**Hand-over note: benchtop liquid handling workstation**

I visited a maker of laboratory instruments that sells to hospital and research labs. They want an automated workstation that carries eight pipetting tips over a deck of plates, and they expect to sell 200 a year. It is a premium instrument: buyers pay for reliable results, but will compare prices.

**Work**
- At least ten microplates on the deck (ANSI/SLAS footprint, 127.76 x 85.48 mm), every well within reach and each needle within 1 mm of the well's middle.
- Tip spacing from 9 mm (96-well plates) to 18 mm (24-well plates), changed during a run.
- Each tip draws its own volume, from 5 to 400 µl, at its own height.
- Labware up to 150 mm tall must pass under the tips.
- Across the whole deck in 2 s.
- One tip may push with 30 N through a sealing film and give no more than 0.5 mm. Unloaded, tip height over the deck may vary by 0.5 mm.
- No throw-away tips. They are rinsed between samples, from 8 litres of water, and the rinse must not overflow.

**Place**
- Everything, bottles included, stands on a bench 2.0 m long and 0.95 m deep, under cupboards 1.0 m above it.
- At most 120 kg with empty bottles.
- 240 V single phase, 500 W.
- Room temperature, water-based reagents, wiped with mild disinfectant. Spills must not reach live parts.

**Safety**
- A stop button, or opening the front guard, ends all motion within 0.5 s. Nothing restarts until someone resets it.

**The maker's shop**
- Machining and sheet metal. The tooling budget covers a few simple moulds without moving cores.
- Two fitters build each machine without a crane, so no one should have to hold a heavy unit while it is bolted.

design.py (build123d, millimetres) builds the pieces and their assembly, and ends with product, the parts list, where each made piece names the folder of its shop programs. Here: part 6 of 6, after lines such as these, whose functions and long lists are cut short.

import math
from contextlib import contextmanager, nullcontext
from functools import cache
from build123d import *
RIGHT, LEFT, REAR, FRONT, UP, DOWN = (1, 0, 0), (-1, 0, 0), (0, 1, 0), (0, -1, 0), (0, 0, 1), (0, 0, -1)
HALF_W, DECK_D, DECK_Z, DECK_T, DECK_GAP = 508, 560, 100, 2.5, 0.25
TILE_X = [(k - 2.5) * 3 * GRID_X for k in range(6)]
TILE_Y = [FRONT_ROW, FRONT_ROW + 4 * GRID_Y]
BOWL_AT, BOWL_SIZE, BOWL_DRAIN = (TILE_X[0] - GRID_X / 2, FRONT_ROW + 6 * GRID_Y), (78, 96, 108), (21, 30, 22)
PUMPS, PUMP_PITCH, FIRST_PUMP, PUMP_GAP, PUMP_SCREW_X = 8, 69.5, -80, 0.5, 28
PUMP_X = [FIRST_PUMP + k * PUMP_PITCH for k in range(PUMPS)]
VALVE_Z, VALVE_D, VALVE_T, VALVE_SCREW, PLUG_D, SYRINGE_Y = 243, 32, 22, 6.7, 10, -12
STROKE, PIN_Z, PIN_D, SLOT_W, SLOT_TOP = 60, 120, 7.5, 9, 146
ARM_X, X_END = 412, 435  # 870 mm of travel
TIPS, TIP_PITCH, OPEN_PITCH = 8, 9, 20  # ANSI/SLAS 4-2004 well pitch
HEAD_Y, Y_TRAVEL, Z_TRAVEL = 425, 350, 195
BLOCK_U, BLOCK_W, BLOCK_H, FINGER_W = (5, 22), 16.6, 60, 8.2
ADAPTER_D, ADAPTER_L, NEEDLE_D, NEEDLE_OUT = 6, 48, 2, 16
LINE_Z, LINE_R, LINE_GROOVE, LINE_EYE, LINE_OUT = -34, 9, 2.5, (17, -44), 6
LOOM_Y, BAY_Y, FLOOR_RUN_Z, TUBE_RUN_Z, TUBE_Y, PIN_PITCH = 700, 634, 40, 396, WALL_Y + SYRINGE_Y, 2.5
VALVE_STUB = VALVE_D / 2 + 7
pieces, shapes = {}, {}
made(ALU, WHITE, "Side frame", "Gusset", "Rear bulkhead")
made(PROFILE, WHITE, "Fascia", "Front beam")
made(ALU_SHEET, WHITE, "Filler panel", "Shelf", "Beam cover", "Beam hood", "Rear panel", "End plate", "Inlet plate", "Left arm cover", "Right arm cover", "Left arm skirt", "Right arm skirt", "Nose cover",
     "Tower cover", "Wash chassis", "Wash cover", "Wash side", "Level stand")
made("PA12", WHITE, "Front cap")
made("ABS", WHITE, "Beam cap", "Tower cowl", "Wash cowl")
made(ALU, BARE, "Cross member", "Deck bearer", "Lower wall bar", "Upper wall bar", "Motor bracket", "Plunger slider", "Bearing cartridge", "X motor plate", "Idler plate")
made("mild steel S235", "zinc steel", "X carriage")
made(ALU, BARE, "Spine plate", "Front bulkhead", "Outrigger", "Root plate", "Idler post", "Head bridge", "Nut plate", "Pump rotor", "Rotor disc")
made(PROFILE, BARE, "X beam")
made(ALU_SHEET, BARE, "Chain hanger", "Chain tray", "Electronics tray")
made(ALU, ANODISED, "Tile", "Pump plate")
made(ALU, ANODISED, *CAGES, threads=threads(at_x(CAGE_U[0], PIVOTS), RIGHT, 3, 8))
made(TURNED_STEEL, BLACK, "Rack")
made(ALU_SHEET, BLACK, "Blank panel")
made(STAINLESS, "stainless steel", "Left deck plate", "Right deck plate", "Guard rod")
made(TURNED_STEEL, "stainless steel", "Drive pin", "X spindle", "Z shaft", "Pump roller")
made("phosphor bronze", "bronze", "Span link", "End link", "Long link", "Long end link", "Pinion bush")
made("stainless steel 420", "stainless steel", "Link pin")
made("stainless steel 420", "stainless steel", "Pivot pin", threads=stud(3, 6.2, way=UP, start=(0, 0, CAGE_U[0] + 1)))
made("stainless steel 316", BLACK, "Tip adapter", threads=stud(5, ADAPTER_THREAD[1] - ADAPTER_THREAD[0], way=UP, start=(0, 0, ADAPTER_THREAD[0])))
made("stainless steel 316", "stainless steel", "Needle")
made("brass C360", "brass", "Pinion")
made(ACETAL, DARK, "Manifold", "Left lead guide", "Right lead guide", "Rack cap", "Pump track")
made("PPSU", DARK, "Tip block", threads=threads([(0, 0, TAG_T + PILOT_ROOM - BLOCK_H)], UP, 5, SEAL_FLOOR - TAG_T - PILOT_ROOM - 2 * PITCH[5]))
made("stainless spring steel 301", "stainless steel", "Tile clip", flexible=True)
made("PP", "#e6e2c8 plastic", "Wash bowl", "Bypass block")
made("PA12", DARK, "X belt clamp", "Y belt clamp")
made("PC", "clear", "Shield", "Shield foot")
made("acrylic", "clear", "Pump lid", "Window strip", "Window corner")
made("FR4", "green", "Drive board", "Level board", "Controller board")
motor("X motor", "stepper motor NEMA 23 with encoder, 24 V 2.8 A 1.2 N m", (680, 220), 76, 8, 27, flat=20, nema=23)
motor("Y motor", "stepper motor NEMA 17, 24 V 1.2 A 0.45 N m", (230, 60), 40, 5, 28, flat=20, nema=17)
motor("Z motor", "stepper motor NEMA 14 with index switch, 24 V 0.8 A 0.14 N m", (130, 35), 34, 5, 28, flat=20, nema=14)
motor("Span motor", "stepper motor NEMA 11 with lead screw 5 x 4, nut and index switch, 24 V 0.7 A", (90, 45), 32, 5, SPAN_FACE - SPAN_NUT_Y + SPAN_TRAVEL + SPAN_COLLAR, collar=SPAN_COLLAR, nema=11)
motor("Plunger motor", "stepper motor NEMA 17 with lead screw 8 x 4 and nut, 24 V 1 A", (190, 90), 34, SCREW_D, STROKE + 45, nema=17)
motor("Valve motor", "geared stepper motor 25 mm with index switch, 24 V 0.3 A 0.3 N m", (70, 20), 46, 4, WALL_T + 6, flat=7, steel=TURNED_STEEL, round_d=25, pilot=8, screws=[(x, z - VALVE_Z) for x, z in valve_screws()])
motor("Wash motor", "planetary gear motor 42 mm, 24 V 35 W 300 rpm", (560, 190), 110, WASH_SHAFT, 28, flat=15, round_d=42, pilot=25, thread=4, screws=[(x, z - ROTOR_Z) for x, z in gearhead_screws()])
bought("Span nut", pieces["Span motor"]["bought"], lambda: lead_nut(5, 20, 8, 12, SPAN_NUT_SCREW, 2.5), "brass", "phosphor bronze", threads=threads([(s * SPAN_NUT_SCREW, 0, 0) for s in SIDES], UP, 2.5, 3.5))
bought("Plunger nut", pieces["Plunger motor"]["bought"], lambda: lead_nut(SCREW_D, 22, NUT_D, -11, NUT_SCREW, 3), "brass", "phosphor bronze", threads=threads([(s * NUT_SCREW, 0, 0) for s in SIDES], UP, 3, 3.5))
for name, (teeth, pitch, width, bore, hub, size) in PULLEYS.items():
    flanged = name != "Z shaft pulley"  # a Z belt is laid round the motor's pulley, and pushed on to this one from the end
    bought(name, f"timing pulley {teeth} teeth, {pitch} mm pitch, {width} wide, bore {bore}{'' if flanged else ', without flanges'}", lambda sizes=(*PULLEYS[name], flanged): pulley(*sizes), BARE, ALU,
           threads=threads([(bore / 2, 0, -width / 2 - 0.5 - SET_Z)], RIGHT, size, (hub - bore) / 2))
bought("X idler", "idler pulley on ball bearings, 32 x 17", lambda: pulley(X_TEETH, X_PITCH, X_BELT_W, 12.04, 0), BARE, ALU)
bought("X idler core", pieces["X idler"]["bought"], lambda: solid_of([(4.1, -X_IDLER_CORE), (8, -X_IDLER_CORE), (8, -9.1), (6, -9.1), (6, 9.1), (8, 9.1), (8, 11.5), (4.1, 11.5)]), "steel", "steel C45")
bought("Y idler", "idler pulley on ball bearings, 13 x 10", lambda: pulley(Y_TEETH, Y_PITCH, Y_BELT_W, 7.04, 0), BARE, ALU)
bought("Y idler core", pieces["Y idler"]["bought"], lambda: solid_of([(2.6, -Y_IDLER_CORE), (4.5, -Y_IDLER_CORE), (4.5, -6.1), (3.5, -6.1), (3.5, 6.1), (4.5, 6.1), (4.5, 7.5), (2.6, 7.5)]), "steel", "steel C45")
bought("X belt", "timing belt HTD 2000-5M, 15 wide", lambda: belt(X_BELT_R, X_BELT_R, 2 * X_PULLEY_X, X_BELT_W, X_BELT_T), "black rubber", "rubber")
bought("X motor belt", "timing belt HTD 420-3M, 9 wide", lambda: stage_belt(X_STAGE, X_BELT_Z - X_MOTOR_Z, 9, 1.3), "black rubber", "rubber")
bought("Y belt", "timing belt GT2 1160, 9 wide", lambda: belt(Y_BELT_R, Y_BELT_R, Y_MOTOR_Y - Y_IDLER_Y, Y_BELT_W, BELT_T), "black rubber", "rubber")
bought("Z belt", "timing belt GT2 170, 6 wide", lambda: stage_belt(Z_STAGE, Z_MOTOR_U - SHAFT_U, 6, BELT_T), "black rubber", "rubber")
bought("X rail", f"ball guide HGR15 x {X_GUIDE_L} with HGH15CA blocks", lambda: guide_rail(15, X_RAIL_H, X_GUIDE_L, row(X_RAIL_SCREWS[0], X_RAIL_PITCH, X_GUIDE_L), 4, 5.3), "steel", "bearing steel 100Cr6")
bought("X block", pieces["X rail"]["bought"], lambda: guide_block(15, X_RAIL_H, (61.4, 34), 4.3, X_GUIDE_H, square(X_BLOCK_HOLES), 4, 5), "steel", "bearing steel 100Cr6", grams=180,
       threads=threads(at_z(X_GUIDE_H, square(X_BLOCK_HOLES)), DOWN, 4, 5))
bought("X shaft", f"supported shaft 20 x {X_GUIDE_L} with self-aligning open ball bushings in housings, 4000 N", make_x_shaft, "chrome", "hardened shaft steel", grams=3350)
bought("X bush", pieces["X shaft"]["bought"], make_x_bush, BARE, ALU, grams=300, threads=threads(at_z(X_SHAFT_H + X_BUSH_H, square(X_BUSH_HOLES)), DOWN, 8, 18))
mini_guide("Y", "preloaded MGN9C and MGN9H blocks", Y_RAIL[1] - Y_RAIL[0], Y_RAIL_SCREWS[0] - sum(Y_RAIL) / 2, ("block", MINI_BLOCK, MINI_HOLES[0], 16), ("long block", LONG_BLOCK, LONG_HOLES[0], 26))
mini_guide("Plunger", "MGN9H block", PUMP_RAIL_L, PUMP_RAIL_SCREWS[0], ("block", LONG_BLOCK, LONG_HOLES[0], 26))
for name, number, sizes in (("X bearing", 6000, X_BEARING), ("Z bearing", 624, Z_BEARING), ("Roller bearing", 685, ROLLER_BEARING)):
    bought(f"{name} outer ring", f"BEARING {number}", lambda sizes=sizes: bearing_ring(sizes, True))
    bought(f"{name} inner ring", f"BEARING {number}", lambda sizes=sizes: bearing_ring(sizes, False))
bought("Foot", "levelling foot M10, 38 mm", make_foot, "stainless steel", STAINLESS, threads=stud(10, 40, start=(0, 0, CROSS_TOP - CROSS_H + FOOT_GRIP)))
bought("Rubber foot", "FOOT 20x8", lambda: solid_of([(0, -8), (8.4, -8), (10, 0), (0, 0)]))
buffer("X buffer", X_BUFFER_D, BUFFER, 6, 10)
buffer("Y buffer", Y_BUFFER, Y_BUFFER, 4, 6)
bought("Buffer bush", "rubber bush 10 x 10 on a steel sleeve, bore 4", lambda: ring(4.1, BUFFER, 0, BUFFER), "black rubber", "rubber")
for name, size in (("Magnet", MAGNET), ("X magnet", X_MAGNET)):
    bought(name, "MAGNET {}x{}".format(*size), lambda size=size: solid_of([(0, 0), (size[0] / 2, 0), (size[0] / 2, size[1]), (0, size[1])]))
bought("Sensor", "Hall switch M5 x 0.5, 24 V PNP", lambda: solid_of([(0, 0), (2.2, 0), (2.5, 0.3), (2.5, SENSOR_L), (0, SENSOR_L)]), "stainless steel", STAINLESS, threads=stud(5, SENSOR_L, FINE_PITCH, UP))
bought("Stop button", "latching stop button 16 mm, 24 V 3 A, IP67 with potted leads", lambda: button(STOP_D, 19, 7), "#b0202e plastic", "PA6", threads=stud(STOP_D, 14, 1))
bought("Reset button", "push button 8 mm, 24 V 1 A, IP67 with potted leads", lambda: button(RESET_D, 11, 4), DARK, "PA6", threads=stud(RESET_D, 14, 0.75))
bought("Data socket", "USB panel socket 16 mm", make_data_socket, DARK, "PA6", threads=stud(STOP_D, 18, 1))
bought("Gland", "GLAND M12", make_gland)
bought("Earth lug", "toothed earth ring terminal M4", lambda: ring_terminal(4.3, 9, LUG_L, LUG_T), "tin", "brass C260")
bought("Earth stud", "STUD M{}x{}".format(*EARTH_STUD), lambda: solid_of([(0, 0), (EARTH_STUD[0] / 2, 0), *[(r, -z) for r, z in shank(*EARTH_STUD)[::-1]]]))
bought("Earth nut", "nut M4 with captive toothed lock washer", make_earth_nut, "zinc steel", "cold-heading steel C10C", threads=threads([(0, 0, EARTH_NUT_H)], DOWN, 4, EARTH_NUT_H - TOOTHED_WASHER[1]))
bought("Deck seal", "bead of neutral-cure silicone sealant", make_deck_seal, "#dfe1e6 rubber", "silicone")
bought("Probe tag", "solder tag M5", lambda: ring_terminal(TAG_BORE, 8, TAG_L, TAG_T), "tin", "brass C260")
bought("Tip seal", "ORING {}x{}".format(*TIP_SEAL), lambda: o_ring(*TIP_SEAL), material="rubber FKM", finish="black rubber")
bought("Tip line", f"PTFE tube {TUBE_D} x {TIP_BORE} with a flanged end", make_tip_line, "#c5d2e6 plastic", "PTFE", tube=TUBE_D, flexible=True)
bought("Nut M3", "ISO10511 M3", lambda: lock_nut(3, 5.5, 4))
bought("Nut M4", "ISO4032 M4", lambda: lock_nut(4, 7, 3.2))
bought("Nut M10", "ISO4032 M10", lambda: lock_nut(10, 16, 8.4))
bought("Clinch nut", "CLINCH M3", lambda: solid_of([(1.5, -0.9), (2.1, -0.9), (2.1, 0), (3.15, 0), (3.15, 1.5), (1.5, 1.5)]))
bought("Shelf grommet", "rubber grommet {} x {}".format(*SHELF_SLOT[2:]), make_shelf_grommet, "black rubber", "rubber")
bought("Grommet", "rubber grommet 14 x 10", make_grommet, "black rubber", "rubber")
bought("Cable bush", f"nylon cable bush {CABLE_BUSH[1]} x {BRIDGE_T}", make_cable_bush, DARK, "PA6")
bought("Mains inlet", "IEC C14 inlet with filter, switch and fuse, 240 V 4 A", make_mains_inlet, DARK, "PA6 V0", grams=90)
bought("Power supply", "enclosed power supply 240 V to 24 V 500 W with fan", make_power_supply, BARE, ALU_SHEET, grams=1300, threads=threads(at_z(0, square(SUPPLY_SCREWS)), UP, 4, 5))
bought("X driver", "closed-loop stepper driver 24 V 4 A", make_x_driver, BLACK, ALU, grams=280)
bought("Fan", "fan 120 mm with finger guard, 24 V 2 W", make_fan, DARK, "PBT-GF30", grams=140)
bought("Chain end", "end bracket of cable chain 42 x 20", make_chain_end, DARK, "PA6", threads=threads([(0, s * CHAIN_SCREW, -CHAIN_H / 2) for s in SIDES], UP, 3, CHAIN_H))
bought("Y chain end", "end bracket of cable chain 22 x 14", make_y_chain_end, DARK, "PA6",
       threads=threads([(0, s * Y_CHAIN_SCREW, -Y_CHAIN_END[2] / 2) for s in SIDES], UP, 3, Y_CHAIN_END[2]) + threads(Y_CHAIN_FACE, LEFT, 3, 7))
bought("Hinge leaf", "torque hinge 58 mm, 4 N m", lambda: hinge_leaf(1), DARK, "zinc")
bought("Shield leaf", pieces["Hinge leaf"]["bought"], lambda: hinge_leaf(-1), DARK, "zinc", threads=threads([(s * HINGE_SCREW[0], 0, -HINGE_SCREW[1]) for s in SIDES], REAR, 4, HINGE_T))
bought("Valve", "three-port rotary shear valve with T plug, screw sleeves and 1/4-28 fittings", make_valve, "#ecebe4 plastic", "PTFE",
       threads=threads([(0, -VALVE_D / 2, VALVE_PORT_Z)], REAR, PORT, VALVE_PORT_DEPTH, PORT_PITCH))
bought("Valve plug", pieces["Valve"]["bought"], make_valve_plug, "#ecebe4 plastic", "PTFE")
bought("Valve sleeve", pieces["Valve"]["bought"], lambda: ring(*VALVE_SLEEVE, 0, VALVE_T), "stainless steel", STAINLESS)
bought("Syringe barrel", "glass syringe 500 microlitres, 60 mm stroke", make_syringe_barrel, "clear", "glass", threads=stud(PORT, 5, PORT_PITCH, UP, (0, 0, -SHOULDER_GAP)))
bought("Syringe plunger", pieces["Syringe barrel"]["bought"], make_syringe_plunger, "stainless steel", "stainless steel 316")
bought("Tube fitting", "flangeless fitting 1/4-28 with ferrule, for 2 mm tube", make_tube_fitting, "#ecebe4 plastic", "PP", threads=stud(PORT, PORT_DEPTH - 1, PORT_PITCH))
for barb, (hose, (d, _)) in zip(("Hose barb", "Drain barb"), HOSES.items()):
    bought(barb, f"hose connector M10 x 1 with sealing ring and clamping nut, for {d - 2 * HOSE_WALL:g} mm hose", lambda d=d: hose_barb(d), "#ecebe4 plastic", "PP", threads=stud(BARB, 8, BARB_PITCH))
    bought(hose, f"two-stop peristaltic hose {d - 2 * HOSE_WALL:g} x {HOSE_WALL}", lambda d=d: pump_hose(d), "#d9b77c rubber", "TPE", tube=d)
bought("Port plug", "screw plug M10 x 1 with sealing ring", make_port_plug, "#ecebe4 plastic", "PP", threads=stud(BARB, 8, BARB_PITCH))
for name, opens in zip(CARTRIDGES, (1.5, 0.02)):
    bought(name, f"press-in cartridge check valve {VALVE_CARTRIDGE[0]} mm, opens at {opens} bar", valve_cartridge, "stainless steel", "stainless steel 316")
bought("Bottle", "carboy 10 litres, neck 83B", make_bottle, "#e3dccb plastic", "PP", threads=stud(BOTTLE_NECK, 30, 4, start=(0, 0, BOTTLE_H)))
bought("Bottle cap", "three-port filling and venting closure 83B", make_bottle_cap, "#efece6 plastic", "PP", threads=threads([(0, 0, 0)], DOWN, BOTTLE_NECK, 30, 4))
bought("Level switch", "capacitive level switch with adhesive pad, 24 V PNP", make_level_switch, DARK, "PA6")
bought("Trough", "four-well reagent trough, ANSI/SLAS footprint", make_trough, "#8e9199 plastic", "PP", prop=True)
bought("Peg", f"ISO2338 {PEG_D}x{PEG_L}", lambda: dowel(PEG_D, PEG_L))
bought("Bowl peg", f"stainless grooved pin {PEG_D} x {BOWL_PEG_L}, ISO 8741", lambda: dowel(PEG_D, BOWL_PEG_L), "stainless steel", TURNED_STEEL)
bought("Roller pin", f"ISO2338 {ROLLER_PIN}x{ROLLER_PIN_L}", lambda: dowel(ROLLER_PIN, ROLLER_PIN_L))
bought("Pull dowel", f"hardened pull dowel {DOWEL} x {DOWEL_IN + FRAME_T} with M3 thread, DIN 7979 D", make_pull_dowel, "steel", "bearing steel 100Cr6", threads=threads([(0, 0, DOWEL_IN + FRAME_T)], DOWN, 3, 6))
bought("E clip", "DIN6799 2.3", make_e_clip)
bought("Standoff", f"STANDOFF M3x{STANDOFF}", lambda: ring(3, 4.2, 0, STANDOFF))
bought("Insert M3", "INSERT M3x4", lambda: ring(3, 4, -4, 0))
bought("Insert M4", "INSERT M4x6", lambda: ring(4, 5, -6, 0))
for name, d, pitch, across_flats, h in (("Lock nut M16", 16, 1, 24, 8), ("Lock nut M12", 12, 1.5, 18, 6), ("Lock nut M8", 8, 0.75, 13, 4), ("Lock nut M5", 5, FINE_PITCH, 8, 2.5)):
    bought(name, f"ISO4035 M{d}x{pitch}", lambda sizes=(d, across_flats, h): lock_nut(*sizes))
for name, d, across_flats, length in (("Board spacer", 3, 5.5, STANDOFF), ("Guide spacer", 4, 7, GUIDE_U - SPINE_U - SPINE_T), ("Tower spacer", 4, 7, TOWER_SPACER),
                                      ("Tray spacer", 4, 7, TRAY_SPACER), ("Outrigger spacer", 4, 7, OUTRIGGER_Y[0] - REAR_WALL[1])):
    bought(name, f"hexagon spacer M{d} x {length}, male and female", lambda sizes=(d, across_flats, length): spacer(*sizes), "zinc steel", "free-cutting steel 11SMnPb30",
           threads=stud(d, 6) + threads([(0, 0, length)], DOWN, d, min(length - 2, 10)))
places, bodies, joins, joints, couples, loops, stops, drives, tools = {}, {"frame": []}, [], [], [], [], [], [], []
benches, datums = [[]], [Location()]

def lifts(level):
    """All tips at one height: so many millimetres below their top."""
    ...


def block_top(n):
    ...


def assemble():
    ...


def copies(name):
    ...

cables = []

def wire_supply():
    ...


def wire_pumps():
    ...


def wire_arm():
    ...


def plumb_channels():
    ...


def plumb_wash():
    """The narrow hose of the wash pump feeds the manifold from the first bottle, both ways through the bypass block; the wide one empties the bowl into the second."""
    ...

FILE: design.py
def lay_cables():
    wire_supply()
    wire_pumps()
    wire_arm()
    plumb_channels()
    plumb_wash()
    return cables


def each(name, value):
    return {f"{name} {n}": value for n in range(1, PUMPS + 1)}


def over(x, y, pitch=TIP_PITCH):
    """The middle of the row of tips over a point of the deck."""
    return {"x": x - ARM_X, "y": y + (TIPS - 1) * pitch / 2 - HEAD_Y, "span": (TIPS - 1) * (pitch - TIP_PITCH)}


if __name__ == "__main__":
    assemble()
    assembly = Compound(children=[
        *copies("Side frame"),  # Side frame
        *copies("Gusset"),  # Gusset
        *copies("Rear bulkhead"),  # Rear bulkhead
        *copies("Fascia"),  # Fascia
        *copies("Front beam"),  # Front beam
        *copies("Filler panel"),  # Filler panel
        *copies("Shelf"),  # Shelf
        *copies("Beam cover"),  # Beam cover
        *copies("Beam hood"),  # Beam hood
        *copies("Rear panel"),  # Rear panel
        *copies("End plate"),  # End plate
        *copies("Inlet plate"),  # Inlet plate
        *copies("Left arm cover"),  # Left arm cover
        *copies("Right arm cover"),  # Right arm cover
        *copies("Left arm skirt"),  # Left arm skirt
        *copies("Right arm skirt"),  # Right arm skirt
        *copies("Nose cover"),  # Nose cover
        *copies("Tower cover"),  # Tower cover
        *copies("Wash chassis"),  # Wash chassis
        *copies("Wash cover"),  # Wash cover
        *copies("Wash side"),  # Wash side
        *copies("Level stand"),  # Level stand
        *copies("Front cap"),  # Front cap
        *copies("Beam cap"),  # Beam cap
        *copies("Tower cowl"),  # Tower cowl
        *copies("Wash cowl"),  # Wash cowl
        *copies("Cross member"),  # Cross member
        *copies("Deck bearer"),  # Deck bearer
        *copies("Lower wall bar"),  # Lower wall bar
        *copies("Upper wall bar"),  # Upper wall bar
        *copies("Motor bracket"),  # Motor bracket
        *copies("Plunger slider"),  # Plunger slider
        *copies("Bearing cartridge"),  # Bearing cartridge
        *copies("X motor plate"),  # X motor plate
        *copies("Idler plate"),  # Idler plate
        *copies("X carriage"),  # X carriage
        *copies("Spine plate"),  # Spine plate
        *copies("Front bulkhead"),  # Front bulkhead
        *copies("Outrigger"),  # Outrigger
        *copies("Root plate"),  # Root plate
        *copies("Idler post"),  # Idler post
        *copies("Head bridge"),  # Head bridge
        *copies("Nut plate"),  # Nut plate
        *copies("Pump rotor"),  # Pump rotor
        *copies("Rotor disc"),  # Rotor disc
        *copies("X beam"),  # X beam
        *copies("Chain hanger"),  # Chain hanger
        *copies("Chain tray"),  # Chain tray
        *copies("Electronics tray"),  # Electronics tray
        *copies("Tile"),  # Tile
        *copies("Pump plate"),  # Pump plate
        *copies("High cage"),  # High cage
        *copies("Low cage"),  # Low cage
        *copies("Drive cage"),  # Drive cage
        *copies("Rack"),  # Rack
        *copies("Blank panel"),  # Blank panel
        *copies("Left deck plate"),  # Left deck plate
        *copies("Right deck plate"),  # Right deck plate
        *copies("Guard rod"),  # Guard rod
        *copies("Drive pin"),  # Drive pin
        *copies("X spindle"),  # X spindle
        *copies("Z shaft"),  # Z shaft
        *copies("Pump roller"),  # Pump roller
        *copies("Span link"),  # Span link
        *copies("End link"),  # End link
        *copies("Long link"),  # Long link
        *copies("Long end link"),  # Long end link
        *copies("Pinion bush"),  # Pinion bush
        *copies("Link pin"),  # Link pin
        *copies("Pivot pin"),  # Pivot pin
        *copies("Tip adapter"),  # Tip adapter
        *copies("Needle"),  # Needle
        *copies("Pinion"),  # Pinion
        *copies("Manifold"),  # Manifold
        *copies("Left lead guide"),  # Left lead guide
        *copies("Right lead guide"),  # Right lead guide
        *copies("Rack cap"),  # Rack cap
        *copies("Pump track"),  # Pump track
        *copies("Tip block"),  # Tip block
        *copies("Tile clip"),  # Tile clip
        *copies("Wash bowl"),  # Wash bowl
        *copies("Bypass block"),  # Bypass block
        *copies("X belt clamp"),  # X belt clamp
        *copies("Y belt clamp"),  # Y belt clamp
        *copies("Shield"),  # Shield
        *copies("Shield foot"),  # Shield foot
        *copies("Pump lid"),  # Pump lid
        *copies("Window strip"),  # Window strip
        *copies("Window corner"),  # Window corner
        *copies("Drive board"),  # Drive board
        *copies("Level board"),  # Level board
        *copies("Controller board"),  # Controller board
        *copies("X motor"),  # X motor
        *copies("X motor rotor"),  # X motor rotor
        *copies("Y motor"),  # Y motor
        *copies("Y motor rotor"),  # Y motor rotor
        *copies("Z motor"),  # Z motor
        *copies("Z motor rotor"),  # Z motor rotor
        *copies("Span motor"),  # Span motor
        *copies("Span motor rotor"),  # Span motor rotor
        *copies("Plunger motor"),  # Plunger motor
        *copies("Plunger motor rotor"),  # Plunger motor rotor
        *copies("Valve motor"),  # Valve motor
        *copies("Valve motor rotor"),  # Valve motor rotor
        *copies("Wash motor"),  # Wash motor
        *copies("Wash motor rotor"),  # Wash motor rotor
        *copies("Span nut"),  # Span nut
        *copies("Plunger nut"),  # Plunger nut
        *copies("X pulley"),  # X pulley
        *copies("X motor pulley"),  # X motor pulley
        *copies("X large pulley"),  # X large pulley
        *copies("Y pulley"),  # Y pulley
        *copies("Z motor pulley"),  # Z motor pulley
        *copies("Z shaft pulley"),  # Z shaft pulley
        *copies("X idler"),  # X idler
        *copies("X idler core"),  # X idler core
        *copies("Y idler"),  # Y idler
        *copies("Y idler core"),  # Y idler core
        *copies("X belt"),  # X belt
        *copies("X motor belt"),  # X motor belt
        *copies("Y belt"),  # Y belt
        *copies("Z belt"),  # Z belt
        *copies("X rail"),  # X rail
        *copies("X block"),  # X block
        *copies("X shaft"),  # X shaft
        *copies("X bush"),  # X bush
        *copies("Y rail"),  # Y rail
        *copies("Y block"),  # Y block
        *copies("Y long block"),  # Y long block
        *copies("Plunger rail"),  # Plunger rail
        *copies("Plunger block"),  # Plunger block
        *copies("X bearing outer ring"),  # X bearing outer ring
        *copies("X bearing inner ring"),  # X bearing inner ring
        *copies("Z bearing outer ring"),  # Z bearing outer ring
        *copies("Z bearing inner ring"),  # Z bearing inner ring
        *copies("Roller bearing outer ring"),  # Roller bearing outer ring
        *copies("Roller bearing inner ring"),  # Roller bearing inner ring
        *copies("Foot"),  # Foot
        *copies("Rubber foot"),  # Rubber foot
        *copies("X buffer"),  # X buffer
        *copies("Y buffer"),  # Y buffer
        *copies("Buffer bush"),  # Buffer bush
        *copies("Magnet"),  # Magnet
        *copies("X magnet"),  # X magnet
        *copies("Sensor"),  # Sensor
        *copies("Stop button"),  # Stop button
        *copies("Reset button"),  # Reset button
        *copies("Data socket"),  # Data socket
        *copies("Gland"),  # Gland
        *copies("Earth lug"),  # Earth lug
        *copies("Earth stud"),  # Earth stud
        *copies("Earth nut"),  # Earth nut
        *copies("Deck seal"),  # Deck seal
        *copies("Probe tag"),  # Probe tag
        *copies("Tip seal"),  # Tip seal
        *copies("Tip line"),  # Tip line
        *copies("Nut M3"),  # Nut M3
        *copies("Nut M4"),  # Nut M4
        *copies("Nut M10"),  # Nut M10
        *copies("Clinch nut"),  # Clinch nut
        *copies("Shelf grommet"),  # Shelf grommet
        *copies("Grommet"),  # Grommet
        *copies("Cable bush"),  # Cable bush
        *copies("Mains inlet"),  # Mains inlet
        *copies("Power supply"),  # Power supply
        *copies("X driver"),  # X driver
        *copies("Fan"),  # Fan
        *copies("Chain end"),  # Chain end
        *copies("Y chain end"),  # Y chain end
        *copies("Hinge leaf"),  # Hinge leaf
        *copies("Shield leaf"),  # Shield leaf
        *copies("Valve"),  # Valve
        *copies("Valve plug"),  # Valve plug
        *copies("Valve sleeve"),  # Valve sleeve
        *copies("Syringe barrel"),  # Syringe barrel
        *copies("Syringe plunger"),  # Syringe plunger
        *copies("Tube fitting"),  # Tube fitting
        *copies("Hose barb"),  # Hose barb
        *copies("Pump hose"),  # Pump hose
        *copies("Drain barb"),  # Drain barb
        *copies("Drain hose"),  # Drain hose
        *copies("Port plug"),  # Port plug
        *copies("Relief valve"),  # Relief valve
        *copies("Check valve"),  # Check valve
        *copies("Bottle"),  # Bottle
        *copies("Bottle cap"),  # Bottle cap
        *copies("Level switch"),  # Level switch
        *copies("Trough"),  # Trough
        *copies("Peg"),  # Peg
        *copies("Bowl peg"),  # Bowl peg
        *copies("Roller pin"),  # Roller pin
        *copies("Pull dowel"),  # Pull dowel
        *copies("E clip"),  # E clip
        *copies("Standoff"),  # Standoff
        *copies("Insert M3"),  # Insert M3
        *copies("Insert M4"),  # Insert M4
        *copies("Lock nut M16"),  # Lock nut M16
        *copies("Lock nut M12"),  # Lock nut M12
        *copies("Lock nut M8"),  # Lock nut M8
        *copies("Lock nut M5"),  # Lock nut M5
        *copies("Board spacer"),  # Board spacer
        *copies("Guide spacer"),  # Guide spacer
        *copies("Tower spacer"),  # Tower spacer
        *copies("Tray spacer"),  # Tray spacer
        *copies("Outrigger spacer"),  # Outrigger spacer
        *copies("Button screw M3x10"),  # Button screw M3x10
        *copies("Button screw M3x12"),  # Button screw M3x12
        *copies("Button screw M3x14"),  # Button screw M3x14
        *copies("Button screw M3x16"),  # Button screw M3x16
        *copies("Button screw M3x6"),  # Button screw M3x6
        *copies("Button screw M3x8"),  # Button screw M3x8
        *copies("Button screw M4x10"),  # Button screw M4x10
        *copies("Button screw M4x12"),  # Button screw M4x12
        *copies("Button screw M4x16"),  # Button screw M4x16
        *copies("Button screw M4x20"),  # Button screw M4x20
        *copies("Button screw M4x6"),  # Button screw M4x6
        *copies("Button screw M4x8"),  # Button screw M4x8
        *copies("Button screw M5x20"),  # Button screw M5x20
        *copies("Button screw M5x30"),  # Button screw M5x30
        *copies("Button screw M6x25"),  # Button screw M6x25
        *copies("Cap screw M2.5x10"),  # Cap screw M2.5x10
        *copies("Cap screw M3x10"),  # Cap screw M3x10
        *copies("Cap screw M3x12"),  # Cap screw M3x12
        *copies("Cap screw M3x16"),  # Cap screw M3x16
        *copies("Cap screw M3x20"),  # Cap screw M3x20
        *copies("Cap screw M3x30"),  # Cap screw M3x30
        *copies("Cap screw M3x35"),  # Cap screw M3x35
        *copies("Cap screw M3x40"),  # Cap screw M3x40
        *copies("Cap screw M3x6"),  # Cap screw M3x6
        *copies("Cap screw M3x8"),  # Cap screw M3x8
        *copies("Cap screw M4x12"),  # Cap screw M4x12
        *copies("Cap screw M4x16"),  # Cap screw M4x16
        *copies("Cap screw M4x20"),  # Cap screw M4x20
        *copies("Cap screw M4x30"),  # Cap screw M4x30
        *copies("Cap screw M5x12"),  # Cap screw M5x12
        *copies("Cap screw M5x16"),  # Cap screw M5x16
        *copies("Cap screw M5x25"),  # Cap screw M5x25
        *copies("Cap screw M6x20"),  # Cap screw M6x20
        *copies("Cap screw M8x20"),  # Cap screw M8x20
        *copies("Cap screw M8x40"),  # Cap screw M8x40
        *copies("Dowel 4x14"),  # Dowel 4x14
        *copies("Dowel 4x32"),  # Dowel 4x32
        *copies("Dowel 6x20"),  # Dowel 6x20
        *copies("Set screw M3x4"),  # Set screw M3x4
        *copies("Set screw M4x20"),  # Set screw M4x20
        *copies("Set screw M4x6"),  # Set screw M4x6
        *copies("Set screw M4x8"),  # Set screw M4x8
        *copies("Set screw M5x16"),  # Set screw M5x16
        *copies("Sunk screw M3x10"),  # Sunk screw M3x10
        *copies("Sunk screw M3x16"),  # Sunk screw M3x16
        *copies("Sunk screw M4x12"),  # Sunk screw M4x12
        *copies("Sunk screw M4x16"),  # Sunk screw M4x16
    ])
    product = {
        "name": "Automated liquid handling workstation",
        "yearly": 200,

        "pieces": pieces,
        "bodies": bodies,
        "joins": joins,
        "joints": joints,
        "stops": stops,
        "loops": loops,
        "couples": couples,
        "drives": drives,
        "tools": tools,
        # Rails: 240 V from the inlet, fused at 4 A, to the supply by a three-core cable. Inlet plate, electronics tray, rear panel, left side frame and deck frame each have an earth lead,
        # each in lugs of its own; the incoming earth lies alone under the first nut of the inlet plate's stud,
        # and one more ties the supply's 0 V to the tray's stud, which makes the deck the level sensing's ground. 24 V 20 A goes to the controller board on two 2.5 mm2 cores.
        # That gives 24 V, fused at 2 A, for logic, sensors and fan and, through a 15 A fuse, two relays in series and a soft start, 24 V for the motors: five fused branches on 0.75 mm2 cores.
        # Both relays hang on a latch that holds itself through the stop button and the shield's switch, and that only the reset button pulls in. Each drops 0.3 s after the latch,
        # in which time the axes are braked by their motors. The controller reads the latch and both contacts, and doesn't arm over a welded one.
        # X motor and its encoder: X driver, 4 A, on the x power (5 A fuse) and x step sockets. Wash motor: the controller's MOSFET (3 A fuse); three more cores of its cable serve the waste bottle's level switch, whose output is on until the bottle is full. X home switch and USB: controller inputs.
        # Two pump buses (both 24 V rails and RS-485; 5 A fuse and 2.5 A of load each): two drive boards on each, 1.5 A a channel, each with two plunger motors, two valve motors and their four switches.
        # Arm bus (5 A fuse, 3.5 A), through the X chain: a drive board for the four Z motors and index switches of each side, one for the Y and span motors, their switches and the fan,
        # and the level board with a twisted pair to each tip's tag. The last socket of each bus is spare.
        # Every stepper driver reports a stall to its board. Z and span find their end that way, at a third of their current, and take the first index pulse from there as home.
        # No axis has a brake: a Z motor's detent torque, about 10 N mm, holds 6 N, and a rack with its tip weighs 2.2 N.
        "cables": lay_cables(),
        "order": benches[0],
        "beside": ["Bottle-1", "Bottle cap-1", "Bottle-2", "Bottle cap-2", "Level stand-1", "Level switch-1"],
        "show": [
            {"move": {**lifts(0), **each("valve", 180)}, "seconds": 0.65},
            {"move": over(TILE_X[0] + 17.5, TILE_Y[1]), "seconds": 1.3},
            {"move": lifts(160), "seconds": 0.55},
            {"move": each("plunger", STROKE), "seconds": 1},
            {"move": lifts(0), "seconds": 0.55},
            {"move": over(TILE_X[2], TILE_Y[0] + 25, OPEN_PITCH), "seconds": 1},
            {"move": {**lifts(150), **each("plunger", 0)}, "seconds": 1},
            {"move": {**lifts(0), **each("valve", 270)}, "seconds": 0.5},
            {"move": over(*BOWL_AT), "seconds": 1},
            {"move": {**lifts(135), "wash": 720}, "seconds": 0.5},
        ],
        "spec": {"grams": 91000, "volts": 240, "watts": 500,
                 "flows": [{"of": "water", "bar": 2, "in": [ARM_X + BLOCK_U[1] + LINE_OUT - 1, HEAD_Y, block_top(1) + LINE_Z], "out": [ARM_X, HEAD_Y, block_top(1) - BLOCK_H - ADAPTER_L - NEEDLE_OUT + 1], "bore": 0.8},
                           {"of": "water", "bar": 2, "in": [PUMP_X[0] - VALVE_STUB + 1, TUBE_Y, DECK_Z + VALVE_Z], "out": [PUMP_X[0] + VALVE_STUB - 1, TUBE_Y, DECK_Z + VALVE_Z],
                            "open": {"valve 1": 270}, "shut": {"valve 1": 0}, "bore": 1.5},
                           {"of": "water", "bar": 2, "in": [PUMP_X[0], TUBE_Y, DECK_Z + VALVE_Z - VALVE_D / 2], "out": [PUMP_X[0] + VALVE_STUB - 1, TUBE_Y, DECK_Z + VALVE_Z],
                            "open": {"valve 1": 180}, "shut": {"valve 1": 0}, "bore": 0.8}],
                 "loads": [{"on": "Tip adapter-1", "newtons": 30, "way": list(UP)}, {"on": "Drive pin-1", "newtons": 90, "way": list(DOWN)}]},
    }
